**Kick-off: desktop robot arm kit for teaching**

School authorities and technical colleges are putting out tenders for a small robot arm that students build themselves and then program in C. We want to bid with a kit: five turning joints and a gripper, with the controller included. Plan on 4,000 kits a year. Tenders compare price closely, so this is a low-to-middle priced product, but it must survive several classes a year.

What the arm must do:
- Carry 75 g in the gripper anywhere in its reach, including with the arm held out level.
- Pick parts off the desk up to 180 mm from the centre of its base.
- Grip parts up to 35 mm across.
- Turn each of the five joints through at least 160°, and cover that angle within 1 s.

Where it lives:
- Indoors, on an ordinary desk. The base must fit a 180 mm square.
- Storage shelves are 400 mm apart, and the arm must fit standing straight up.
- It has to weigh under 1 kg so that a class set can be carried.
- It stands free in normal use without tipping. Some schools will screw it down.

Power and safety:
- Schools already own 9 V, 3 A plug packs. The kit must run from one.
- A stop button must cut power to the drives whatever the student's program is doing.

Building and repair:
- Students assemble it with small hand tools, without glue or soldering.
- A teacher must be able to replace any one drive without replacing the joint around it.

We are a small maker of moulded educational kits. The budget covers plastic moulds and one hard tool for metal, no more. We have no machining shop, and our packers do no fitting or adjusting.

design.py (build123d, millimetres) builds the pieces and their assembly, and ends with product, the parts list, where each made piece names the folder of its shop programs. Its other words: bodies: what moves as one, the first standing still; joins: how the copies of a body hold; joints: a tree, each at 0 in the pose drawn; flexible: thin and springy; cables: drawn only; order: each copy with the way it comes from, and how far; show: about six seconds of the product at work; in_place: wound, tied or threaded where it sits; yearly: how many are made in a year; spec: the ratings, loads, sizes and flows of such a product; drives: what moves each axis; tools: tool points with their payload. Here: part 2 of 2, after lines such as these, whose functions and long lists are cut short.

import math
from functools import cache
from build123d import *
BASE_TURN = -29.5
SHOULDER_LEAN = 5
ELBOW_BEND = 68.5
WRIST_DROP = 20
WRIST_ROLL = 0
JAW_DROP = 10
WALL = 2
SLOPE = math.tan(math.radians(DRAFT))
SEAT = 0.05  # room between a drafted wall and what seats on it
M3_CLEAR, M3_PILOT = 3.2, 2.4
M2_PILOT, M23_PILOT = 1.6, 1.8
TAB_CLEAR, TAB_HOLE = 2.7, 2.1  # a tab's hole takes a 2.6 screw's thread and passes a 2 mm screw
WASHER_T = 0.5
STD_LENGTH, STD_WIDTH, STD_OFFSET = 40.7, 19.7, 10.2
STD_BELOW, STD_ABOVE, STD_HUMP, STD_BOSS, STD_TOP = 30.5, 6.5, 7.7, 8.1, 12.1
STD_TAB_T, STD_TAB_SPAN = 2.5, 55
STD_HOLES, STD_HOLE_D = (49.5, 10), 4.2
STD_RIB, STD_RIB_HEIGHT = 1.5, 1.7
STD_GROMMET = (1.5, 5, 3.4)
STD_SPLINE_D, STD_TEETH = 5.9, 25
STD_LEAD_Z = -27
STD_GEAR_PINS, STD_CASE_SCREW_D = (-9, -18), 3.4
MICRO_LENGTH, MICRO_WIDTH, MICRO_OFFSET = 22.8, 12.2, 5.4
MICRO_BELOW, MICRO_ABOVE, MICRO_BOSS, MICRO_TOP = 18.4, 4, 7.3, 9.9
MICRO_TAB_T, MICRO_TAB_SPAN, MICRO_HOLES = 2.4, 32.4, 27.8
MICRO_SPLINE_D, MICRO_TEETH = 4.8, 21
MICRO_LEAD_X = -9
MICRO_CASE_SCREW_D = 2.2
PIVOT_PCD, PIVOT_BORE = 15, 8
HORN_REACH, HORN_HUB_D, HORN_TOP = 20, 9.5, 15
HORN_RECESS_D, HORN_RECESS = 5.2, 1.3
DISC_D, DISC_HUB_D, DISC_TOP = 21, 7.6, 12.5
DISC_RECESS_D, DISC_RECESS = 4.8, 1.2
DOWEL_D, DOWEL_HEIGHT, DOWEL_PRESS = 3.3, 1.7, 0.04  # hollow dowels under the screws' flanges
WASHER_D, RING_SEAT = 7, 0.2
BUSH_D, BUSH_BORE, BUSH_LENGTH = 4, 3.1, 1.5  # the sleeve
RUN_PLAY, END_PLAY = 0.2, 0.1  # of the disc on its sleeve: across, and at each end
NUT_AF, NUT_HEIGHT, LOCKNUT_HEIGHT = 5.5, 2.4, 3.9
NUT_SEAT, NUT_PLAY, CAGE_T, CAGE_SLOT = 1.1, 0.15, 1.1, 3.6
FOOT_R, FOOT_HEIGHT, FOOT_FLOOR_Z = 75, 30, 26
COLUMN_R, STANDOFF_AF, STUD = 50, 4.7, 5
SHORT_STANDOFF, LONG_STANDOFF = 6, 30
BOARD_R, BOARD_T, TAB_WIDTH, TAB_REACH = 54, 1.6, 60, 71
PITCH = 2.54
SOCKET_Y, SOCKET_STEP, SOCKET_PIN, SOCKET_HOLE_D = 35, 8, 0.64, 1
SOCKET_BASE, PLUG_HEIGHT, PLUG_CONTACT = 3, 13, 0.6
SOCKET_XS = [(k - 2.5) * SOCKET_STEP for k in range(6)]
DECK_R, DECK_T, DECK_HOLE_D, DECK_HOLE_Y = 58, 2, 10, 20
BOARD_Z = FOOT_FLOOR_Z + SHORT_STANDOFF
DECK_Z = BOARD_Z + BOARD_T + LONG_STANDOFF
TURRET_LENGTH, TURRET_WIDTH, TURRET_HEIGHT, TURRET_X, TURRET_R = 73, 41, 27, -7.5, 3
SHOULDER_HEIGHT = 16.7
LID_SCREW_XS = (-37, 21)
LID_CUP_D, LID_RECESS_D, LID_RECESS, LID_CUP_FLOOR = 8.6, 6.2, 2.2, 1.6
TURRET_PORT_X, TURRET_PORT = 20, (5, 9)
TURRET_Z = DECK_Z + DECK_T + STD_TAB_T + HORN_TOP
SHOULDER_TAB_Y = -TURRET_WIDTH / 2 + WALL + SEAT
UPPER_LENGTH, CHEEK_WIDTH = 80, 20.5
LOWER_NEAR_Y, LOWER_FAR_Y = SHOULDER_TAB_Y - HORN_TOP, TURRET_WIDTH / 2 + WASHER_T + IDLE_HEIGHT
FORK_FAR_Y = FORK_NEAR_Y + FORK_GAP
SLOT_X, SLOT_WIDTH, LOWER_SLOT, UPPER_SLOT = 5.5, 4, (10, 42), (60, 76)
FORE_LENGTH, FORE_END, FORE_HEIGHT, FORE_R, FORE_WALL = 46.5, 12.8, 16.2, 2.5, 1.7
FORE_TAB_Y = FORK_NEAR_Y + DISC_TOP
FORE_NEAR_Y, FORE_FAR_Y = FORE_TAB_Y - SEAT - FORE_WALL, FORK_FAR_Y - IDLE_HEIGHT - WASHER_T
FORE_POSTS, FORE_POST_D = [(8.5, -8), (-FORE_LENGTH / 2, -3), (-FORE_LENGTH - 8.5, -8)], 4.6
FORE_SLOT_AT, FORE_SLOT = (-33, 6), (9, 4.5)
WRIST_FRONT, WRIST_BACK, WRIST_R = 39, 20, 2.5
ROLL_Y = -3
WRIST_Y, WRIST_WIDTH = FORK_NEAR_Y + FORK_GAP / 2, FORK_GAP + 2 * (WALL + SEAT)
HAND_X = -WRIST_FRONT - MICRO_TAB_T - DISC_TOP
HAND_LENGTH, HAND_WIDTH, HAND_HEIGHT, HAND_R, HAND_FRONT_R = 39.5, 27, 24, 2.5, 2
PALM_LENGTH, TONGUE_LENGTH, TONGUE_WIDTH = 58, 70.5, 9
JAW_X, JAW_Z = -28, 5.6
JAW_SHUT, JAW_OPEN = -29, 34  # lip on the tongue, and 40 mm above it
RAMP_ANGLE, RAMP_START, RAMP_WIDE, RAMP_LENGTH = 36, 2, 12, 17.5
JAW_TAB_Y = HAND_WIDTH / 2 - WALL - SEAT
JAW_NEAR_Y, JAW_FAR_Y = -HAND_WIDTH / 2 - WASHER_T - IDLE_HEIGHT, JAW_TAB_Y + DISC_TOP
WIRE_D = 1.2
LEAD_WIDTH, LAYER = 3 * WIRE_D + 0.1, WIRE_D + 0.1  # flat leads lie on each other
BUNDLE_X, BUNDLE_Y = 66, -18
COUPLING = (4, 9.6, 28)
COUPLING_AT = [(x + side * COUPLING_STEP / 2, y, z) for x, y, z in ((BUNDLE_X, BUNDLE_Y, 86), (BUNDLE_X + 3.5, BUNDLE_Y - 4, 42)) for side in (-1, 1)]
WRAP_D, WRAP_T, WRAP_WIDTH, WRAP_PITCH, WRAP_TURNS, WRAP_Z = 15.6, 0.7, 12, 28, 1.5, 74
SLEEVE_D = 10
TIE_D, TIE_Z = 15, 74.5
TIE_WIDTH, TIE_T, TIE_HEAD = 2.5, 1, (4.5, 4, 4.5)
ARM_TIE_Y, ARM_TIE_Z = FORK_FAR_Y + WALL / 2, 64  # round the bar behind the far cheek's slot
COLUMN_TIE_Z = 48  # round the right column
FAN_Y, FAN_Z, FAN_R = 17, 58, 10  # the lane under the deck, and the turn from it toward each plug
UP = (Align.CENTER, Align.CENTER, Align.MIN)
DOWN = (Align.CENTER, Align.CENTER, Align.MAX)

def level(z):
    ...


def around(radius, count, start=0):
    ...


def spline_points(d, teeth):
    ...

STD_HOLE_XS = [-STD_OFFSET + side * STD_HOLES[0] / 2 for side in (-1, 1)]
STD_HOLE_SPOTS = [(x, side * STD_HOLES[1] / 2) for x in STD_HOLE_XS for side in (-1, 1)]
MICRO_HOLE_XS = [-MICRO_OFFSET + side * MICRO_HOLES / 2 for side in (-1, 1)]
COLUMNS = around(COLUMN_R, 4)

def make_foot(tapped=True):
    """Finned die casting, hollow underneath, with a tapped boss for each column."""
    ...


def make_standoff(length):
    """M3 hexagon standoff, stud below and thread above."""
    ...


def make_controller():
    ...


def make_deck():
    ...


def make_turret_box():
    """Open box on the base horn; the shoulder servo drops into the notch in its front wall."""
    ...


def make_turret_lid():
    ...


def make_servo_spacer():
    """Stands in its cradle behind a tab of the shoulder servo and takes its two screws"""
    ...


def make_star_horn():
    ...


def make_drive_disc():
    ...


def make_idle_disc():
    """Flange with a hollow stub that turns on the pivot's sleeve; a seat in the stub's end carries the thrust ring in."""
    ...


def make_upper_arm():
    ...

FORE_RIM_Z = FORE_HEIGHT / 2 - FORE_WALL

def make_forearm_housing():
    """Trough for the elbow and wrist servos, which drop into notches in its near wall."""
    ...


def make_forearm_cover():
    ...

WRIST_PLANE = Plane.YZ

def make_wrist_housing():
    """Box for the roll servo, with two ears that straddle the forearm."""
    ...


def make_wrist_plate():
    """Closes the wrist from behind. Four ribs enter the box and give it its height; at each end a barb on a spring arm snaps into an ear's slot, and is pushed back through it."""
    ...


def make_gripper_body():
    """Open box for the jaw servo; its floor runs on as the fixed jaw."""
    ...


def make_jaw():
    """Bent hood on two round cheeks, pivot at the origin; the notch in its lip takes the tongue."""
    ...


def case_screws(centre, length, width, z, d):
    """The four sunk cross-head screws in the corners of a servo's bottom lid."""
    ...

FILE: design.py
def make_standard_case():
    front, back = STD_LENGTH / 2 - STD_OFFSET, -STD_LENGTH / 2 - STD_OFFSET
    with BuildPart() as case:
        with BuildSketch(Plane.XZ):
            Polygon((back, -STD_BELOW), (front, -STD_BELOW), (front, STD_ABOVE), (back + 5.5, STD_ABOVE), (back, 2.8), align=None)
        extrude(amount=STD_WIDTH / 2, both=True)
        fillet(edges().filter_by(Axis.Z), 1)
        for seam in (-STD_BELOW + 5, -STD_TAB_T - 4):  # seams of the three-part case
            with BuildSketch(level(seam)):
                with Locations((-STD_OFFSET, 0)):
                    Rectangle(STD_LENGTH + 1, STD_WIDTH + 1)
                    RectangleRounded(STD_LENGTH - 0.5, STD_WIDTH - 0.5, 1, mode=Mode.SUBTRACT)
            extrude(amount=0.3, mode=Mode.SUBTRACT)
        with BuildSketch():
            with Locations((-STD_OFFSET, 0)):
                RectangleRounded(STD_TAB_SPAN, STD_WIDTH - 1.2, 1)
            with Locations(*STD_HOLE_SPOTS):
                Circle(STD_HOLE_D / 2, mode=Mode.SUBTRACT)
            with Locations((-STD_OFFSET, 0)), GridLocations(STD_TAB_SPAN - 1, STD_HOLES[1], 2, 2):
                Rectangle(3, 2.4, mode=Mode.SUBTRACT)
        extrude(amount=-STD_TAB_T)
        with BuildSketch(Plane.XZ):
            Polygon((back - 5, 0), (front + 5, 0), (front, STD_RIB_HEIGHT), (back, STD_RIB_HEIGHT), align=None)
        extrude(amount=STD_RIB / 2, both=True)
        with BuildSketch(level(STD_ABOVE)):
            Circle(STD_WIDTH / 2 - 0.6)
            Rectangle(11, STD_WIDTH - 1.2, align=(Align.MAX, Align.CENTER))
        extrude(amount=STD_HUMP - STD_ABOVE)
        Cylinder(6, STD_BOSS, align=UP)
        for x, z in zip(STD_GEAR_PINS, (STD_HUMP, STD_ABOVE)):  # dimples over the gears' pins
            with Locations((x, 0, z)):
                Cylinder(1, 0.3, align=DOWN, mode=Mode.SUBTRACT)
        case_screws(-STD_OFFSET, STD_LENGTH, STD_WIDTH, -STD_BELOW, STD_CASE_SCREW_D)
        with Locations((front, 0, STD_LEAD_Z)):
            Box(*STD_GROMMET, align=(Align.MIN, Align.CENTER, Align.CENTER))
        Cylinder(STD_SPLINE_D / 2 + 0.05, STD_BOSS, align=UP, mode=Mode.SUBTRACT)
    return case.part


def make_micro_case():
    with BuildPart() as case:
        with BuildSketch(level(-MICRO_BELOW)):
            with Locations((-MICRO_OFFSET, 0)):
                RectangleRounded(MICRO_LENGTH, MICRO_WIDTH, 0.7)
        extrude(amount=MICRO_BELOW + MICRO_ABOVE)
        for seam in (-MICRO_BELOW + 4, -MICRO_TAB_T - 2):  # seams of the three-part case
            with BuildSketch(level(seam)):
                with Locations((-MICRO_OFFSET, 0)):
                    Rectangle(MICRO_LENGTH + 1, MICRO_WIDTH + 1)
                    RectangleRounded(MICRO_LENGTH - 0.4, MICRO_WIDTH - 0.4, 0.7, mode=Mode.SUBTRACT)
            extrude(amount=0.25, mode=Mode.SUBTRACT)
        with BuildSketch():
            with Locations((-MICRO_OFFSET, 0)):
                RectangleRounded(MICRO_TAB_SPAN, MICRO_WIDTH - 0.4, 1)
            with Locations(*[(x, 0) for x in MICRO_HOLE_XS]):
                Circle(TAB_HOLE / 2, mode=Mode.SUBTRACT)
        extrude(amount=-MICRO_TAB_T)
        with BuildSketch(level(MICRO_ABOVE)):
            Circle(MICRO_WIDTH / 2 - 0.3)
            with Locations((-MICRO_WIDTH / 2, 0)):
                Circle(2.8)
        extrude(amount=MICRO_BOSS - MICRO_ABOVE)
        case_screws(-MICRO_OFFSET, MICRO_LENGTH, MICRO_WIDTH, -MICRO_BELOW, MICRO_CASE_SCREW_D)
        Cylinder(MICRO_SPLINE_D / 2 + 0.05, MICRO_BOSS, align=UP, mode=Mode.SUBTRACT)
    return case.part


def make_servo_output(d, teeth, boss, top, pilot):
    with BuildPart() as output:
        Cylinder(d / 2, boss, align=UP)
        with BuildSketch(level(boss)):
            Polygon(*spline_points(d, teeth), align=None)
        extrude(amount=top - boss)
        with Locations((0, 0, top)):
            Cylinder(pilot / 2, 7, align=DOWN, mode=Mode.SUBTRACT)
    return output.part


def make_screw(d, length, head_d, head_height, point=0.0, flange=0.0):
    """Cross-recessed pan head screw; tapping screws have a point, and those in the cheeks a flange."""
    tip, taper = (max(0.1 * d, d / 2 - point), point) if point else (0.38 * d, 0.12 * d)
    with BuildPart() as screw:
        with BuildSketch(Plane.XZ):
            Polygon((0, -length), (tip, -length), (d / 2, taper - length), (d / 2, 0), (head_d / 2, 0), (head_d / 2, head_height), (0, head_height), align=None)
            fillet(vertices().group_by(Axis.Y)[-1].sort_by(Axis.X)[-1], 0.55 * head_height)
        revolve(axis=Axis.Z)
        if flange:
            Cylinder(flange / 2, 0.5, align=UP)
        for plane in (Plane.XZ, Plane.YZ):
            with BuildSketch(plane):
                Polygon((-0.12 * head_d, 0.3 * head_height), (0.12 * head_d, 0.3 * head_height), (0.28 * head_d, head_height), (-0.28 * head_d, head_height), align=None)
            extrude(amount=0.07 * head_d, both=True, mode=Mode.SUBTRACT)
    return screw.part


def make_nut(height=NUT_HEIGHT):
    """M3 nut; with a collar above its hexagon, the nylon-insert locknut."""
    with BuildPart() as nut:
        with BuildSketch():
            RegularPolygon(NUT_AF / 2, 6, major_radius=False, rotation=30)
        extrude(amount=NUT_HEIGHT)
        if height > NUT_HEIGHT:
            Cylinder(2.6, height, align=UP)
            chamfer(edges().sort_by(Axis.Z)[-1], 0.4)
        Cylinder(1.5, 10, mode=Mode.SUBTRACT)
    return nut.part


def make_washer():
    with BuildPart() as washer:
        Cylinder(WASHER_D / 2, WASHER_T, align=UP)
        Cylinder(M3_CLEAR / 2, WASHER_T, align=UP, mode=Mode.SUBTRACT)
    return washer.part


def make_pivot_sleeve():
    with BuildPart() as sleeve:
        Cylinder(BUSH_D / 2, BUSH_LENGTH, align=UP)
        Cylinder(BUSH_BORE / 2, BUSH_LENGTH, align=UP, mode=Mode.SUBTRACT)
    return sleeve.part


def make_servo_socket():
    """Three-pin header, 2.54 mm pitch, with a polarising wall."""
    with BuildPart() as socket:
        Box(5, 3 * PITCH, SOCKET_BASE, align=UP)
        with Locations((2, 0, 0)):
            Box(1, 2 * PITCH, 10, align=UP)
        with Locations((0, 0, -BOARD_T - 1.4)), GridLocations(0, PITCH, 1, 3):
            Box(SOCKET_PIN, SOCKET_PIN, 12, align=UP)
    return socket.part


def make_servo_plug():
    """Keyed three-way plug: its two ribs pass the header's wall one way only."""
    with BuildPart() as plug:
        Box(2.8, 3 * PITCH + 0.4, PLUG_HEIGHT, align=UP)
        with Locations((1.7, 0, 0)), GridLocations(0, 2 * PITCH + 1.4, 1, 2):
            Box(0.8, 1, 8, align=UP)
        with GridLocations(0, PITCH, 1, 3):
            Box(PLUG_CONTACT, SOCKET_PIN, 7, align=UP, mode=Mode.SUBTRACT)
    return plug.part


def make_coupling():
    """A servo's plug pushed into the shrouded socket of an extension lead."""
    with BuildPart() as coupling:
        Box(*COUPLING[:2], COUPLING[2] - 6, align=UP)
        chamfer(edges().filter_by(Axis.Z), 0.4)
        Box(2.8, 3 * PITCH + 0.4, COUPLING[2], align=UP)
        Box(LAYER, LEAD_WIDTH, COUPLING[2], align=UP, mode=Mode.SUBTRACT)  # the way of its three contacts
    return coupling.part


def make_spiral_wrap():
    with BuildPart() as wrap:
        with BuildLine() as path:
            Helix(WRAP_PITCH, WRAP_PITCH * WRAP_TURNS, WRAP_D / 2, lefthand=True)
        with BuildSketch(Plane.XZ):
            with Locations((WRAP_D / 2, 0.5)):
                Rectangle(WRAP_T, WRAP_WIDTH, align=Align.MIN)
        sweep(path=path.line, is_frenet=True)
        with BuildSketch():  # the lowest turn lies closed on itself
            Circle(WRAP_D / 2 + WRAP_T + 0.05)
            Circle(WRAP_D / 2 - 0.05, mode=Mode.SUBTRACT)
        extrude(amount=WRAP_WIDTH / 2)
    return wrap.part


def make_cable_tie():
    with BuildPart() as tie:
        with BuildSketch():
            Circle(TIE_D / 2 + TIE_T)
            Rectangle(TIE_D / 2 + 10, TIE_T, align=(Align.MIN, Align.CENTER))
            Circle(TIE_D / 2, mode=Mode.SUBTRACT)
        extrude(amount=TIE_WIDTH / 2, both=True)
        with Locations((TIE_D / 2 + 4, 0, 0)):
            Box(*TIE_HEAD)
    return tie.part


def make_anchor_tie(bar, width, height):
    """A cable tie drawn tight round a bar, given by the corners of its one side, and a stack of leads that lies on it at y = 0; its tail is cut off"""
    side = [*bar, (width / 2, 0), (width / 2, height)]
    with BuildPart() as tie:
        with BuildSketch():
            inside = Polygon(*side, *[(-x, y) for x, y in reversed(side)], align=None)
            offset(amount=TIE_T)
            add(inside, mode=Mode.SUBTRACT)
        extrude(amount=TIE_WIDTH / 2, both=True)
        with Locations((-(width + TIE_T) / 2, height / 2, 0)):
            Box(*TIE_HEAD, align=(Align.MAX, Align.CENTER, Align.CENTER))
    return tie.part


def make_arm_tie():
    return make_anchor_tie([(WALL / 2, SLOT_X + (SLOT_WIDTH - CHEEK_WIDTH) / 2)], LEAD_WIDTH, 4 * LAYER)


def make_column_tie():
    corner = STANDOFF_AF / math.sqrt(3)
    return make_anchor_tie([(corner / 2, -STANDOFF_AF), (corner, -STANDOFF_AF / 2)], 5 * LAYER, LEAD_WIDTH)


# ================================================================ where the links stand
BASE = Rot(0, 0, BASE_TURN)
TURRET = Pos(0, 0, TURRET_Z)
UPPER = TURRET * Pos(0, 0, SHOULDER_HEIGHT) * Rot(0, SHOULDER_LEAN, 0)
FORE = UPPER * Pos(0, 0, UPPER_LENGTH) * Rot(0, 90 - ELBOW_BEND, 0)
WRIST = FORE * Pos(-FORE_LENGTH, 0, 0) * Rot(0, -WRIST_DROP, 0)
HAND = WRIST * Pos(HAND_X, ROLL_Y, 0) * Rot(WRIST_ROLL, 0, 0)
JAW = HAND * Pos(JAW_X, 0, JAW_Z) * Rot(0, -JAW_DROP, 0)

NEAR, FAR, AHEAD, FLIP = Rot(90, 0, 0), Rot(-90, 0, 0), Rot(0, -90, 0), Rot(180, 0, 0)  # a piece's +z toward -y, +y, -x and -z
ABOUT = Rot(0, 0, 180)
ELBOW_END = UPPER * Pos(0, 0, UPPER_LENGTH)
SHOULDER = TURRET * Pos(0, 0, SHOULDER_HEIGHT)
JAW_HOLES = JAW * Rot(0, RAMP_ANGLE, 0)

# Servos: base and shoulder; elbow, wrist, roll and jaw. Each output is turned with the link that it is fastened to.
STD_CASES = [BASE * Pos(0, 0, TURRET_Z - HORN_TOP), SHOULDER * Pos(0, SHOULDER_TAB_Y, 0) * NEAR]
STD_OUTPUTS = [TURRET * Pos(0, 0, -HORN_TOP), UPPER * Pos(0, SHOULDER_TAB_Y, 0) * NEAR]
MICRO_CASES = [
    FORE * Pos(0, FORE_TAB_Y, 0) * NEAR,
    FORE * Pos(-FORE_LENGTH, FORE_TAB_Y, 0) * NEAR * ABOUT,
    WRIST * Pos(-WRIST_FRONT - MICRO_TAB_T, ROLL_Y, 0) * AHEAD * Rot(0, 0, -90),
    HAND * Pos(JAW_X, JAW_TAB_Y, JAW_Z) * FAR * ABOUT,
]
MICRO_OUTPUTS = [
    ELBOW_END * Pos(0, FORE_TAB_Y, 0) * NEAR,
    WRIST * Pos(0, FORE_TAB_Y, 0) * NEAR * Rot(0, 0, 90),
    HAND * Pos(DISC_TOP, 0, 0) * AHEAD * Rot(0, 0, 90),
    JAW_HOLES * Pos(0, JAW_TAB_Y, 0) * FAR * Rot(0, 0, 90),
]
HORNS = [place * Pos(0, 0, HORN_TOP) for place in STD_OUTPUTS]
DISCS = [place * Pos(0, 0, DISC_TOP) for place in MICRO_OUTPUTS]

# Idle pivots: shoulder, elbow, wrist and jaw.
IDLERS = [
    UPPER * Pos(0, LOWER_FAR_Y, 0) * FAR,
    ELBOW_END * Pos(0, FORK_FAR_Y, 0) * FAR,
    WRIST * Pos(0, FORK_FAR_Y, 0) * FAR * Rot(0, 0, 90),
    JAW_HOLES * Pos(0, JAW_NEAR_Y, 0) * NEAR * Rot(0, 0, 90),
]
IDLE_WALLS = [
    SHOULDER * Pos(0, TURRET_WIDTH / 2, 0) * FAR,
    FORE * Pos(0, FORE_FAR_Y, 0) * FAR,
    FORE * Pos(-FORE_LENGTH, FORE_FAR_Y, 0) * FAR,
    HAND * Pos(JAW_X, -HAND_WIDTH / 2, JAW_Z) * NEAR,
]
TAB_WALLS = {0: FORE_WALL + SEAT, 1: FORE_WALL + SEAT, 3: WALL + SEAT}  # what a micro servo's screws pass before they reach its tabs; the roll servo's tabs lie outside


def pair(place, height, count=2):
    """The screws that hold a cheek to a horn or disc."""
    return [place * Pos(x, y, height) for x, y in around(PIVOT_PCD / 2, count)]


def pad(place, x=0, y=0, z=0):
    return [round(v, 3) for v in (place * Pos(x, y, z)).position]


def way(place, x, y, z):
    return [round(v, 4) for v in (Rotation(place.orientation) * Pos(x, y, z)).position.normalized()]


# ================================================================ leads
LINKS = {"frame": Location(), "turret": TURRET, "upper arm": UPPER, "forearm": FORE, "wrist": WRIST, "gripper": HAND}
X, Y, Z, SINK = (1, 0, 0), (0, 1, 0), (0, 0, 1), (0, 0, -1)
BACK, FRONT, LEFT, RIGHT = Y, (0, -1, 0), (-1, 0, 0), X


def via(body, spot, heading, wide=Y, place=None):
    """A station of a flat lead on a link: where it is, which way it runs and which way it is wide."""
    place = place or LINKS[body]
    return body, Vector(pad(place, *spot)), Vector(way(place, *heading)), Vector(way(place, *wide))


def flat_lead(*stations):
    """Signal, plus and ground, side by side."""
    wires = []
    for side, colour in ((-1, "white plastic"), (0, "#b5262a plastic"), (1, "black plastic")):
        through = [[body, list(spot + (wide - heading * wide.dot(heading)).normalized() * side * WIRE_D), list(heading)] for body, spot, heading, wide in stations]
        wires.append({"d": WIRE_D, "finish": colour, "through": through})
    return wires


def stacked(layer, stations):
    """The way of a lead that lies so many layers off the middle of a stack."""
    return [(body, spot + heading.cross(wide).normalized() * layer * LAYER, heading, wide) for body, spot, heading, wide in stations]


# The four leads from the forearm and the hand pass the arm tie, and hang in a loop behind the webs
AT_ARM_TIE = [
    *[via("upper arm", (CHEEK_WIDTH / 2 + 2 * LAYER, ARM_TIE_Y, ARM_TIE_Z + side * TIE_WIDTH / 2), SINK) for side in (1, -1)],
    via("upper arm", (16, 17, 48), (0.2, -0.3, -1)),
    via("upper arm", (18, 5, 38), FRONT, SINK),
    via("upper arm", (17, -9, 52), (0, -0.4, 1), FRONT),
]
# The closed turns of the wrap arch down to the couplings.
IN_SLEEVE = [via("upper arm", (26, -14, 63), (1, -0.15, -0.1), (0, -0.2, -1)), via("frame", (BUNDLE_X - 1, BUNDLE_Y, 128), (0.3, 0, -1))]
PAST_DECK = [via("frame", (BUNDLE_X - 3.5, BUNDLE_Y, height), SINK) for height in (TIE_Z, 50)]
# With the shoulder's lead they hang in a bight, rise through the column tie and fan out under the deck
AT_COLUMN_TIE = [
    via("frame", (55, -21, 37.5), LEFT),
    *[via("frame", (COLUMN_R, (STANDOFF_AF + LEAD_WIDTH) / 2, COLUMN_TIE_Z + side * TIE_WIDTH / 2), Z, Y, BASE) for side in (-1, 1)],
    via("frame", (41, 8, FAN_Z), (-1, 0.6, 0), Y, BASE),
]


def into_plug(x, z):
    """From the middle of the board, so that no lead lies over another plug; the signal wire is outermost, on pin 1"""
    top = BOARD_Z + BOARD_T + SOCKET_BASE + PLUG_HEIGHT
    return [via("frame", (x, FAN_Y + FAN_R, z), BACK, X, BASE), via("frame", (x, SOCKET_Y, top), SINK, FRONT, BASE)]


def to_controller(k):
    """The k-th of the five leads, counted from the inside of the bight."""
    x, z = SOCKET_XS[-1 - k], FAN_Z + (2 - k) * LAYER
    return [*stacked(k - 2, AT_COLUMN_TIE), via("frame", (x + FAN_R, FAN_Y, z), (-1, 0.2, 0), Y, BASE), *into_plug(x, z)]

def down_the_bundle(k):
    """The k-th of the four leads: through the arm tie, the wrap and its coupling, and on as an extension lead."""
    x, y, z = COUPLING_AT[k]
    passing = [via("frame", (BUNDLE_X + 2.6 + k * LAYER, BUNDLE_Y, height), SINK) for height in (112, 86)]
    coupling = [via("frame", (x, y, height), SINK) for height in (z + COUPLING[2], z)]
    middle = coupling + stacked(k, PAST_DECK) if k < 2 else passing + coupling
    return [*stacked(k - 1.5, AT_ARM_TIE + IN_SLEEVE), *middle, *to_controller(k + 1)]


STD_LEAD = (STD_LENGTH / 2 - STD_OFFSET + STD_GROMMET[0], 0, STD_LEAD_Z)
MICRO_LEAD = (MICRO_LEAD_X, 0, -MICRO_BELOW)
LEADS = [
    # Base servo: long enough to be plugged in before the deck is lowered
    *flat_lead(
        via("frame", STD_LEAD, X, Y, STD_CASES[0]),
        via("frame", (34, 7, 47), (0, 1, 0.2), LEFT, BASE),
        via("frame", (20, 16, 48), LEFT, (0, -1, 1), BASE),
        via("frame", (-8, 16, 49), LEFT, (0, 1, 1), BASE),
        *into_plug(SOCKET_XS[0], FAN_Z - 2 * LAYER),
    ),
    # Shoulder servo: its loop behind the turret gives the base its turn
    *flat_lead(
        via("turret", STD_LEAD, X, Y, STD_CASES[1]),
        via("turret", (TURRET_PORT_X, 19, SHOULDER_HEIGHT), Y, Z),
        via("turret", (28, 36, 9), (1, 0.3, -0.6), (0, 0.5, 1)),
        via("turret", (41, 27, 8), (0, -1, 0.7), (-0.5, 0.5, 1)),
        via("turret", (38, 10, 27), (0, -1, 1), (-0.3, 0.5, 1)),
        via("turret", (42, -6, 35), (0.7, -1, -0.2), (0, 0.3, 1)),
        *[via("frame", (BUNDLE_X - 7, BUNDLE_Y, height), SINK) for height in (98, 84)],
        *stacked(-1, PAST_DECK),
        *to_controller(0),
    ),
    # Jaw servo: it sags beside the forearm, to follow roll, wrist and elbow together
    *flat_lead(
        via("gripper", MICRO_LEAD, (0, 1, -0.7), X, MICRO_CASES[3]),
        via("gripper", (-18, -9, 13), (0.4, 0, 1), LEFT),
        via("gripper", (-10, -6, 21), (1, 0.5, 0.2), Y),
        via("wrist", (-45, 2, 21), (1, 0.5, 0), Y),
        via("wrist", (-14, 18, 15), (1, 0.5, -0.45), Y),
        via("forearm", (-42, 31, -2), (0.6, 0.6, -0.9), (0, 0.3, -1)),
        via("forearm", (-18, 52, -30), X, SINK),
        via("upper arm", (8, 26, 76), (1, -0.8, -0.3), (0, 1, -0.6)),
        *down_the_bundle(0),
    ),
    # Roll servo
    *flat_lead(
        via("wrist", MICRO_LEAD, (1, 0, -0.3), Y, MICRO_CASES[2]),
        via("wrist", (-22, -3, 2), (0, -0.8, 1), (0, 1, 0.8)),
        via("wrist", (-18.5, -5.5, 8.5), (1, -0.1, 0.6), Y),
        via("wrist", (-8, -7, 18.5), (1, 0, 0.2), (0, 0.4, -1)),
        via("forearm", (-39, -3, 26), (0.5, 0.8, 0.5), (0.6, 0, -1)),
        via("forearm", (-34, 12, 22), (0.3, 0.6, -1), X),
        via("forearm", (-17, 21, 8), (1, 0.3, -0.3), (0, 1, 1)),
        via("upper arm", (8, 25, 83), (1, -0.1, -0.4), (0, 1, 0.5)),
        *down_the_bundle(1),
    ),
    # Elbow servo: its loop behind the forearm lets the tail swing through the fork
    *flat_lead(
        via("forearm", MICRO_LEAD, (1, 0, -0.45), Y, MICRO_CASES[0]),
        via("forearm", (-3, 4.1, 0), X, Z),
        via("forearm", (4, 4.1, 0), X, Z),
        via("forearm", (12, -1.6, 0), (1, -0.7, 0), (0, -0.3, 1)),
        via("upper arm", (24, -9, 70), (1, 0, -0.5), Z),
        via("upper arm", (31, 5, 66), (0, 1, 0.1), (0.5, 0, 1)),
        via("upper arm", (20, 17, 72.5), (-1, 0.4, 0.1), (0, 1, 0.3)),
        *down_the_bundle(2),
    ),
    # Wrist servo: under the forearm and through the fork
    *flat_lead(
        via("forearm", MICRO_LEAD, (-0.3, 0.3, -1), X, MICRO_CASES[1]),
        via("forearm", (FORE_SLOT_AT[0] - 2, FORE_SLOT_AT[1] + 1, -7), SINK, LEFT),
        via("forearm", (-24, -12, -18), (1, -0.6, 0), SINK),
        via("upper arm", (0, -19, 63), (1, 0.1, 0), SINK),
        via("upper arm", (15, -7, 64), (0.6, 1, 0), SINK),
        via("upper arm", (25, 10, 64), (0.1, 1, 0.4), (0.6, 0, -1)),
        via("upper arm", (20, 18, 70), (-1, 0.2, 0), Y),
        *down_the_bundle(3),
    ),
]
SLEEVE = {"d": SLEEVE_D, "finish": "clear", "through": [[body, list(spot), list(heading)] for body, spot, heading, _ in IN_SLEEVE]}


if __name__ == "__main__":
    short_standoff, long_standoff = make_standoff(SHORT_STANDOFF), make_standoff(LONG_STANDOFF)
    standard_case, micro_case = make_standard_case(), make_micro_case()
    standard_output = make_servo_output(STD_SPLINE_D, STD_TEETH, STD_BOSS, STD_TOP, M23_PILOT)
    micro_output = make_servo_output(MICRO_SPLINE_D, MICRO_TEETH, MICRO_BOSS, MICRO_TOP, M2_PILOT)
    horn, drive_disc, idle_disc, spacer = make_star_horn(), make_drive_disc(), make_idle_disc(), make_servo_spacer()
    socket, plug, coupling = make_servo_socket(), make_servo_plug(), make_coupling()
    nut, locknut, washer, sleeve = make_nut(), make_nut(LOCKNUT_HEIGHT), make_washer(), make_pivot_sleeve()
    m3x8, lid_screw = make_screw(3, 8, 5.6, 2.4), make_screw(3, 10, 5.6, 2.4, 2.4)
    shoulder_screw, tab_screw, roll_screw = make_screw(3.5, 12, 6, 2.3, 0.4), make_screw(2.6, 6, 4.9, 2.2, 2.1), make_screw(2, 8, 4.8, 1.8, 1.2)
    cover_screw, horn_screw, disc_screw = make_screw(2.3, 8, 4.4, 1.9, 1.8), make_screw(2.3, 8, 4.4, 1.9, 1.8), make_screw(2, 6, 3.8, 1.6, 1.6)
    drive_screw, idle_screw = make_screw(2, 6, 3.6, 1.7, 1.2, 5.2), make_screw(2.3, 6, 3.8, 1.8, 1.2, 5.4)
    sockets = [BASE * Pos(x, SOCKET_Y, BOARD_Z + BOARD_T) for x in SOCKET_XS]
    assembly = Compound(children=[
        BASE * make_foot(),  # Foot-1
        *[BASE * Pos(x, y, FOOT_FLOOR_Z) * short_standoff for x, y in COLUMNS],  # Short standoff
        BASE * Pos(0, 0, BOARD_Z) * make_controller(),  # Controller-1
        *[place * socket for place in sockets],  # Servo socket
        *[place * Pos(0, 0, SOCKET_BASE) * plug for place in sockets],  # Servo plug
        *[BASE * Pos(x, y, BOARD_Z + BOARD_T) * long_standoff for x, y in COLUMNS],  # Long standoff
        BASE * Pos(0, 0, DECK_Z) * make_deck(),  # Deck-1
        *[BASE * Pos(x, y, DECK_Z + DECK_T) * m3x8 for x, y in COLUMNS],  # Deck screw
        *[place * standard_case for place in STD_CASES],  # Standard servo
        *[place * standard_output for place in STD_OUTPUTS],  # Standard servo output
        *[STD_CASES[0] * Pos(x, y, 0) * m3x8 for x, y in STD_HOLE_SPOTS],  # Base servo screw
        *[BASE * Pos(x, y, DECK_Z) * FLIP * nut for x, y in STD_HOLE_SPOTS],  # Base servo nut
        *[place * horn for place in HORNS],  # Star horn
        *[place * Pos(0, 0, -HORN_RECESS) * horn_screw for place in HORNS],  # Horn screw
        TURRET * make_turret_box(),  # Turret box-1
        TURRET * Pos(0, 0, TURRET_HEIGHT) * make_turret_lid(),  # Turret lid-1
        *[TURRET * Pos(x, 0, TURRET_HEIGHT + WALL - LID_RECESS) * lid_screw for x in LID_SCREW_XS],  # Lid screw
        *[STD_CASES[1] * Pos(x, 0, -STD_TAB_T) * spacer for x in STD_HOLE_XS],  # Servo spacer
        *[STD_CASES[1] * Pos(x, y, WALL + SEAT + y * SLOPE) * shoulder_screw for x, y in STD_HOLE_SPOTS],  # Shoulder servo screw
        UPPER * make_upper_arm(),  # Upper arm-1
        FORE * make_forearm_housing(),  # Forearm housing-1
        FORE * Pos(0, 0, FORE_RIM_Z) * make_forearm_cover(),  # Forearm cover-1
        *[FORE * Pos(x, y, -FORE_HEIGHT / 2) * FLIP * cover_screw for x, y in FORE_POSTS],  # Cover screw
        MICRO_CASES[0] * micro_case,  # Elbow servo-1
        MICRO_OUTPUTS[0] * micro_output,  # Elbow servo output-1
        *[place * micro_case for place in MICRO_CASES[1:]],  # Micro servo
        *[place * micro_output for place in MICRO_OUTPUTS[1:]],  # Micro servo output
        *[MICRO_CASES[k] * Pos(x, 0, wall) * tab_screw for k, wall in TAB_WALLS.items() for x in MICRO_HOLE_XS],  # Micro servo screw
        *[MICRO_CASES[2] * Pos(x, 0, 0) * roll_screw for x in MICRO_HOLE_XS],  # Roll servo screw
        *[place * drive_disc for place in DISCS],  # Drive disc
        *[place * Pos(0, 0, -DISC_RECESS) * disc_screw for place in DISCS],  # Disc screw
        *[place * idle_disc for place in IDLERS],  # Idle disc
        *[place * washer for place in IDLE_WALLS],  # Thrust ring
        *[place * Pos(0, 0, WASHER_T) * sleeve for place in IDLE_WALLS],  # Pivot sleeve
        *[place * Pos(0, 0, WASHER_T + BUSH_LENGTH) * m3x8 for place in IDLE_WALLS],  # Pivot screw
        *[place * Pos(0, 0, -NUT_SEAT) * FLIP * locknut for place in IDLE_WALLS],  # Pivot locknut
        WRIST * make_wrist_housing(),  # Wrist housing-1
        WRIST * Pos(-WRIST_BACK, WRIST_Y, 0) * WRIST_PLANE.location * make_wrist_plate(),  # Wrist plate-1
        HAND * make_gripper_body(),  # Gripper body-1
        JAW * make_jaw(),  # Jaw-1
        *[place * drive_screw for place in pair(HORNS[0], WALL, 4)],  # Drive screw
        *[place * drive_screw for hub in (HORNS[1], DISCS[0]) for place in pair(hub, WALL - PIVOT_PCD / 2 * SLOPE + 0.02)],  # Drive screw
        *[place * drive_screw for hub in DISCS[1:] for place in pair(hub, WALL + SEAT)],  # Drive screw
        *[place * idle_screw for hub in IDLERS[:2] for place in pair(hub, WALL - PIVOT_PCD / 2 * SLOPE + 0.02)],  # Idle screw
        *[place * idle_screw for hub in IDLERS[2:] for place in pair(hub, WALL + SEAT)],  # Idle screw
        *[Pos(spot) * coupling for spot in COUPLING_AT],  # Lead coupling
        Pos(BUNDLE_X, BUNDLE_Y, WRAP_Z + 3) * Rot(0, 0, -100) * make_spiral_wrap(),  # Spiral wrap-1
        Pos(BUNDLE_X + 1, BUNDLE_Y - 1, TIE_Z) * Rot(0, 0, -65) * make_cable_tie(),  # Cable tie-1
        UPPER * Pos(CHEEK_WIDTH / 2, ARM_TIE_Y, ARM_TIE_Z) * Rot(0, 0, -90) * make_arm_tie(),  # Arm tie-1
        BASE * Pos(COLUMN_R, STANDOFF_AF / 2, COLUMN_TIE_Z) * make_column_tie(),  # Column tie-1
    ])


def copies(name, *numbers):
    return [f"{name}-{k}" for k in numbers]


def put(names, place, heading, travel=25):
    return {"put": names, "from": way(place, *heading), "travel": travel}


def pivots(*numbers):
    return [copy for name in ("Pivot screw", "Pivot sleeve", "Thrust ring", "Pivot locknut") for copy in copies(name, *numbers)]


def onto_dowels(name, place, aside, heading, travel=40):
    """A fork passes its hub a little to one side, and is then pushed onto the dowels."""
    return {"put": [name], "path": [[(DOWEL_HEIGHT + RUN_PLAY) * v for v in way(place, *aside)], [travel * v for v in way(place, *heading)]]}


def idle_side(k, place, heading, outward):
    """The k-th idle disc slides in behind its cheek with the ring in its seat; sleeve and screw follow through the cheek's bore."""
    return [
        {"group": f"idler {k}", "steps": [{"put": [f"Idle disc-{k}"]}, put([f"Thrust ring-{k}"], IDLERS[k - 1], SINK)]},
        put([f"@idler {k}"], place, heading, 45),
        put([f"Pivot sleeve-{k}"], place, outward),
        put([f"Pivot screw-{k}"], place, outward),
        put(copies("Idle screw", 2 * k - 1, 2 * k), place, outward),
    ]


def moulded(folder, material="ABS", finish="#26262a plastic"):
    return {"folder": folder, "material": material, "finish": finish}


def tapping(d, length, kind="pan-head tapping screw"):
    return {"bought": f"{kind} {d}x{length}, cross recess", "material": "steel", "finish": "nickel", "threads": [{"male": True, "d": d, "pitch": -round(0.3 * d, 1), "from": [0, 0, 0], "to": [0, 0, -length]}]}


def standoff(length):
    stud = {"male": True, "d": 3, "pitch": 0.5, "from": [0, 0, 0], "to": [0, 0, -STUD]}
    bore = {"male": False, "d": 3, "pitch": 0.5, "from": [0, 0, length], "to": [0, 0, length - min(length - 1, 8)]}
    return {"bought": f"hexagon standoff M3x{length}, male-female", "material": "brass", "finish": "brass", "threads": [stud, bore]}


STANDARD_SERVO = "standard hobby servo 4.8-6 V, 0.6 N m and 0.9 A at stall on 5 V"
MICRO_SERVO = "12 g micro hobby servo 4.8-6 V, 0.25 N m and 0.65 A at stall on 5 V"
ELBOW_SERVO = "16 g metal-geared micro hobby servo 4.8-6 V, 0.32 N m and 1 A at stall on 5 V"
CABLE_TIE = {"bought": f"cable tie {TIE_WIDTH} x 100", "material": "PA6", "finish": "#dcdcc4 plastic", "flexible": True}
PAYLOAD_KG, GRIP_AT = 0.075, pad(HAND, -PALM_LENGTH, 0, 0)
WORLD = Location()

product = {
    "name": "Desktop servo robot arm kit",
    "yearly": 4000,
    "pieces": {
        "Foot": {"folder": "foot", "material": "aluminium A380", "finish": "#1c1c20 paint"},
        "Controller": {"folder": "controller", "material": "FR4", "finish": "#2f6b22 plastic"},
        "Deck": {"folder": "deck", "material": "aluminium 5052-H32", "finish": "#1c1c20 paint"},
        "Turret box": moulded("turret_box"),
        "Turret lid": moulded("turret_lid"),
        "Servo spacer": moulded("servo_spacer"),
        "Upper arm": moulded("upper_arm"),
        "Forearm housing": moulded("forearm_housing"),
        "Forearm cover": moulded("forearm_cover"),
        "Wrist housing": moulded("wrist_housing"),
        "Wrist plate": moulded("wrist_plate"),
        "Gripper body": moulded("gripper_body"),
        "Jaw": moulded("jaw"),
        "Star horn": moulded("star_horn", "PA6"),
        "Drive disc": moulded("drive_disc", "PA6", "#e4e2da plastic"),
        "Idle disc": moulded("idle_disc", "PA6"),
        "Standard servo": {"bought": STANDARD_SERVO, "material": "PA6", "finish": "#1c1c20 plastic", "grams": 42},
        "Standard servo output": {"bought": STANDARD_SERVO, "material": "PA6", "finish": "white plastic", "grams": 2},
        "Micro servo": {"bought": MICRO_SERVO, "material": "PC", "finish": "#2a3c9c plastic", "grams": 11.5},  # the case is translucent
        "Micro servo output": {"bought": MICRO_SERVO, "material": "PA6", "finish": "white plastic", "grams": 0.5},
        "Elbow servo": {"bought": ELBOW_SERVO, "material": "PA6", "finish": "#1c1c20 plastic", "grams": 14.5},  # black, to tell it from the weaker ones
        "Elbow servo output": {"bought": ELBOW_SERVO, "material": "brass", "finish": "brass", "grams": 1.5},
        "Short standoff": standoff(SHORT_STANDOFF),
        "Long standoff": standoff(LONG_STANDOFF),
        "Servo socket": {"bought": "polarised pin header 1x3, 2.54 mm, 3 A", "material": "PA6", "finish": "white plastic", "grams": 0.3},
        "Servo plug": {"bought": "keyed crimp plug 1x3, 2.54 mm, 3 A", "material": "PA6", "finish": "black plastic", "grams": 0.4},
        "Lead coupling": {"bought": "inline servo plug and socket 1x3, 2.54 mm, 3 A", "material": "PA6", "finish": "black plastic", "grams": 1},
        "Spiral wrap": {"bought": "spiral cable wrap 10 mm", "material": "LDPE", "finish": "clear", "flexible": True},
        "Cable tie": CABLE_TIE,
        "Arm tie": CABLE_TIE,
        "Column tie": CABLE_TIE,
        "Deck screw": {"bought": "ISO7045 M3x8"},
        "Base servo screw": {"bought": "ISO7045 M3x8"},
        "Base servo nut": {"bought": "ISO4032 M3"},
        "Pivot screw": {"bought": "ISO7045 M3x8"},
        "Pivot locknut": {"bought": "ISO10511 M3"},
        "Thrust ring": {"bought": "ISO7089 M3"},  # spreads the sleeve's clamp on the wall and takes the disc's end thrust
        "Pivot sleeve": {"bought": f"spacer sleeve {BUSH_BORE} x {BUSH_D} x {BUSH_LENGTH}", "material": "brass", "finish": "brass"},
        "Lid screw": {"bought": "TAPPING 3x10"},
        "Shoulder servo screw": tapping(3.5, 12, "blunt thread-forming screw"),
        "Micro servo screw": {"bought": "TAPPING 2.6x6"},
        "Roll servo screw": tapping(2, 8, "truss-head tapping screw"),  # passes the tab freely and bites 4.4 mm of wall and boss
        "Cover screw": {"bought": "TAPPING 2.3x8"},
        "Horn screw": {"bought": "TAPPING 2.3x8"},
        "Disc screw": {"bought": "TAPPING 2x6"},  # for nylon outputs; the elbow's brass one still has to get an M2x6 machine screw
        "Drive screw": tapping(2, 6, "flanged tapping screw"),
        "Idle screw": tapping(2.3, 6, "flanged tapping screw"),
    },
    "bodies": {
        "frame": ["Foot-1"],
        "turret": ["Standard servo output-1", "Star horn-1", "Horn screw-1", "Turret box-1", "Turret lid-1", "Standard servo-2", *pivots(1), *copies("Drive screw", 1, 2, 3, 4), *copies("Lid screw", 1, 2), *copies("Servo spacer", 1, 2), *copies("Shoulder servo screw", 1, 2, 3, 4)],
        "upper arm": ["Upper arm-1", "Arm tie-1", "Standard servo output-2", "Star horn-2", "Horn screw-2", "Elbow servo output-1", "Drive disc-1", "Disc screw-1", *copies("Idle disc", 1, 2), *copies("Drive screw", 5, 6, 7, 8), *copies("Idle screw", 1, 2, 3, 4)],
        "forearm": ["Forearm housing-1", "Forearm cover-1", *copies("Cover screw", 1, 2, 3), "Elbow servo-1", "Micro servo-1", *copies("Micro servo screw", 1, 2, 3, 4), *pivots(2, 3)],
        "wrist": ["Wrist housing-1", "Wrist plate-1", "Micro servo output-1", "Drive disc-2", "Disc screw-2", "Idle disc-3", "Micro servo-2", *copies("Roll servo screw", 1, 2), *copies("Drive screw", 9, 10), *copies("Idle screw", 5, 6)],
        "gripper": ["Gripper body-1", "Micro servo output-2", "Drive disc-3", "Disc screw-3", "Micro servo-3", *pivots(4), *copies("Micro servo screw", 5, 6), *copies("Drive screw", 11, 12)],
        "jaw": ["Jaw-1", "Micro servo output-3", "Drive disc-4", "Disc screw-4", "Idle disc-4", *copies("Drive screw", 13, 14), *copies("Idle screw", 7, 8)],
    },
    "joins": [
        *[[f"Servo socket-{k}", "Controller-1", "solder"] for k in range(1, 7)],
        *[[f"Servo plug-{k}", f"Servo socket-{k}", "press"] for k in range(1, 7)],  # spring contacts that pull off by hand
        ["Wrist plate-1", "Wrist housing-1", "snap"],
        ["Arm tie-1", "Upper arm-1", "tie"],
        ["Column tie-1", "Long standoff-1", "tie"],
    ],
    "joints": [
        {"name": "base", "type": "hinge", "on": "frame", "moves": "turret", "at": pad(TURRET), "axis": Z, "range": [BASE_TURN - 90, BASE_TURN + 90]},
        {"name": "shoulder", "type": "hinge", "on": "turret", "moves": "upper arm", "at": pad(UPPER), "axis": Y, "range": [-90 - SHOULDER_LEAN, 90 - SHOULDER_LEAN]},
        {"name": "elbow", "type": "hinge", "on": "upper arm", "moves": "forearm", "at": pad(FORE), "axis": Y, "range": [ELBOW_BEND - 90, ELBOW_BEND + 90]},
        {"name": "wrist pitch", "type": "hinge", "on": "forearm", "moves": "wrist", "at": pad(WRIST), "axis": Y, "range": [WRIST_DROP - 90, WRIST_DROP + 90]},
        {"name": "wrist roll", "type": "hinge", "on": "wrist", "moves": "gripper", "at": pad(HAND), "axis": way(HAND, *X), "range": [-90 - WRIST_ROLL, 90 - WRIST_ROLL]},
        {"name": "jaw", "type": "hinge", "on": "gripper", "moves": "jaw", "at": pad(JAW), "axis": way(JAW, *Y), "range": [JAW_SHUT, JAW_OPEN]},
    ],
    # The controller reads each servo's current and can cut the rail on a lasting overload. No servo has a brake: the arm then sinks.
    "drives": [
        *[{"joint": joint, "by": [f"Standard servo-{k}", f"Standard servo output-{k}"], "rated": 0.4, "peak": 0.6, "speed": 330} for k, joint in enumerate(("base", "shoulder"), 1)],
        {"joint": "elbow", "by": ["Elbow servo-1", "Elbow servo output-1"], "rated": 0.22, "peak": 0.32, "speed": 375},
        *[{"joint": joint, "by": [f"Micro servo-{k}", f"Micro servo output-{k}"], "rated": 0.17, "peak": 0.25, "speed": 450} for k, joint in enumerate(("wrist pitch", "wrist roll", "jaw"), 1)],
    ],
    "tools": [{"on": "Gripper body-1", "at": GRIP_AT, "payload_kg": PAYLOAD_KG}],
    # Supply: 9 V, 3 A from a plug pack, through jack J1, the 2.5 A time-lag fuse F1 and the transistor Q1, which blocks a reversed plug.
    # Servo rail: 5.2 V, 5 A from the step-down converter U2, through the switch Q2; all six servos stalled draw 4.75 A.
    # Stop button SW2 clears the latch U4 and cuts the servo rail, whatever the program does; SW1 starts it. The rail is off at power-up, in reset and during programming.
    # Logic rail: 5 V, 0.1 A from the regulator U3, for the ATmega64 U1, the latch, the two buttons and the LED.
    # Each servo holds its own driver and potentiometer, and takes signal, plus and ground on one flat lead from a 3 A header, with a resettable fuse and a shunt to an analogue input:
    # shoulder J11, jaw J12, wrist roll J13, elbow J14, wrist pitch J15, base J16. The four micro servos have extension leads
    # The arm tie and the column tie anchor the leads, so that no pull reaches a plug. Free length, and the most that the joints' ranges take up, in mm:
    # bundle between the ties 226 and 178; shoulder lead 189 and 120; from the arm tie on, elbow 64 and 42, wrist pitch 120 and 77, wrist roll 128 and 112, jaw 210 and 185.
    "cables": [*LEADS, SLEEVE],
    "order": [
        {"group": "forearm", "steps": [
            {"put": ["Forearm housing-1"]},
            put(copies("Pivot locknut", 2, 3), FORE, Z),
            put(["Elbow servo-1", "Elbow servo output-1"], FORE, Z),
            put(["Micro servo-1", "Micro servo output-1"], FORE, Z),
            put(copies("Micro servo screw", 1, 2, 3, 4), FORE, FRONT),
            put(["Forearm cover-1"], FORE, Z),
            put(copies("Cover screw", 1, 2, 3), FORE, SINK),
            put(copies("Drive disc", 1, 2), FORE, FRONT),
            put(copies("Disc screw", 1, 2), FORE, FRONT),
        ]},
        {"group": "hand", "steps": [
            {"put": ["Wrist housing-1"]},
            put(["Micro servo-2", "Micro servo output-2"], WRIST, LEFT),
            put(copies("Roll servo screw", 1, 2), WRIST, LEFT),
            put(["Wrist plate-1"], WRIST, RIGHT, 40),
            put(["Drive disc-3"], WRIST, LEFT),
            put(["Disc screw-3"], WRIST, LEFT),
            put(["Gripper body-1"], HAND, LEFT),
            put(copies("Drive screw", 11, 12), HAND, LEFT, 75),
            put(["Pivot locknut-4"], HAND, Z),
            put(["Micro servo-3", "Micro servo output-3"], HAND, Z),
            put(copies("Micro servo screw", 5, 6), HAND, BACK),
            put(["Drive disc-4"], HAND, BACK),
            put(["Disc screw-4"], HAND, BACK),
            onto_dowels("Jaw-1", JAW, BACK, Z),
            put(copies("Drive screw", 13, 14), HAND, BACK),
            *idle_side(4, HAND, SINK, FRONT),
        ]},
        {"group": "arm", "steps": [
            {"put": ["Deck-1"]},
            {"put": ["Standard servo-1", "Standard servo output-1"], "from": Z, "travel": 40},
            put(copies("Base servo screw", 1, 2, 3, 4), WORLD, Z),
            put(copies("Base servo nut", 1, 2, 3, 4), WORLD, SINK, 35),
            put(["Star horn-1"], WORLD, Z),
            put(["Horn screw-1"], WORLD, Z),
            put(["Turret box-1"], WORLD, Z),
            put(copies("Drive screw", 1, 2, 3, 4), WORLD, Z, 35),
            put(["Pivot locknut-1"], WORLD, Z),
            {"put": ["Standard servo-2", "Standard servo output-2"], "path": [[0, STD_RIB_HEIGHT + 0.15, 0], [0, 0, 30]]},
            put(copies("Servo spacer", 1, 2), WORLD, Z, 30),
            put(copies("Shoulder servo screw", 1, 2, 3, 4), WORLD, FRONT),
            put(["Turret lid-1"], WORLD, Z),
            put(copies("Lid screw", 1, 2), WORLD, Z),
            put(["Star horn-2"], WORLD, FRONT),
            put(["Horn screw-2"], WORLD, FRONT),
            onto_dowels("Upper arm-1", UPPER, FRONT, Z),
            put(copies("Drive screw", 5, 6), UPPER, FRONT),
            *idle_side(1, WORLD, RIGHT, BACK),
            onto_dowels("@forearm", UPPER, BACK, Z),
            put(copies("Drive screw", 7, 8), UPPER, FRONT),
            *idle_side(2, FORE, RIGHT, BACK),
            onto_dowels("@hand", WRIST, FRONT, LEFT),
            put(copies("Drive screw", 9, 10), WRIST, FRONT),
            *idle_side(3, FORE, SINK, BACK),
        ]},
        {"group": "controller", "steps": [{"put": ["Controller-1"]}, put(copies("Servo socket", *range(1, 7)), WORLD, Z)]},
        {"put": ["Foot-1"]},
        put(copies("Short standoff", 1, 2, 3, 4), WORLD, Z),
        put(["@controller"], WORLD, Z),
        put(copies("Long standoff", 1, 2, 3, 4), WORLD, Z),
        put(copies("Servo plug", *range(1, 7)), WORLD, Z),
        {"put": ["Column tie-1"], "in_place": "tied"},
        put(["@arm"], WORLD, Z, 40),
        put(copies("Deck screw", 1, 2, 3, 4), WORLD, Z),
        *[put([name], WORLD, RIGHT) for name in copies("Lead coupling", 1, 2, 3, 4)],
        {"put": ["Arm tie-1"], "in_place": "tied"},
        {"put": ["Spiral wrap-1"], "in_place": "wound"},
        {"put": ["Cable tie-1"], "in_place": "tied"},
    ],
    "show": [
        {"move": {"base": 25, "jaw": JAW_OPEN}, "seconds": 0.8},
        {"move": {"shoulder": -35, "elbow": -18, "wrist pitch": -20}, "seconds": 1.1},
        {"move": {"jaw": JAW_SHUT}, "seconds": 0.5},
        {"move": {"shoulder": 0, "elbow": 30, "wrist pitch": 10}, "seconds": 1},
        {"move": {"base": -65, "wrist roll": 90}, "seconds": 1.2},
        {"move": {"shoulder": -30, "elbow": -10, "wrist pitch": -15, "wrist roll": 0}, "seconds": 1},
        {"move": {"jaw": JAW_OPEN}, "seconds": 0.4},
        {"move": {"base": 0, "shoulder": 0, "elbow": 0, "wrist pitch": 0, "jaw": 0}, "seconds": 1.2},
    ],
    "spec": {"grams": 840, "volts": 9, "watts": 27, "loads": [{"on": "Gripper body-1", "newtons": 9.81 * PAYLOAD_KG, "way": SINK, "at": GRIP_AT}]},
}
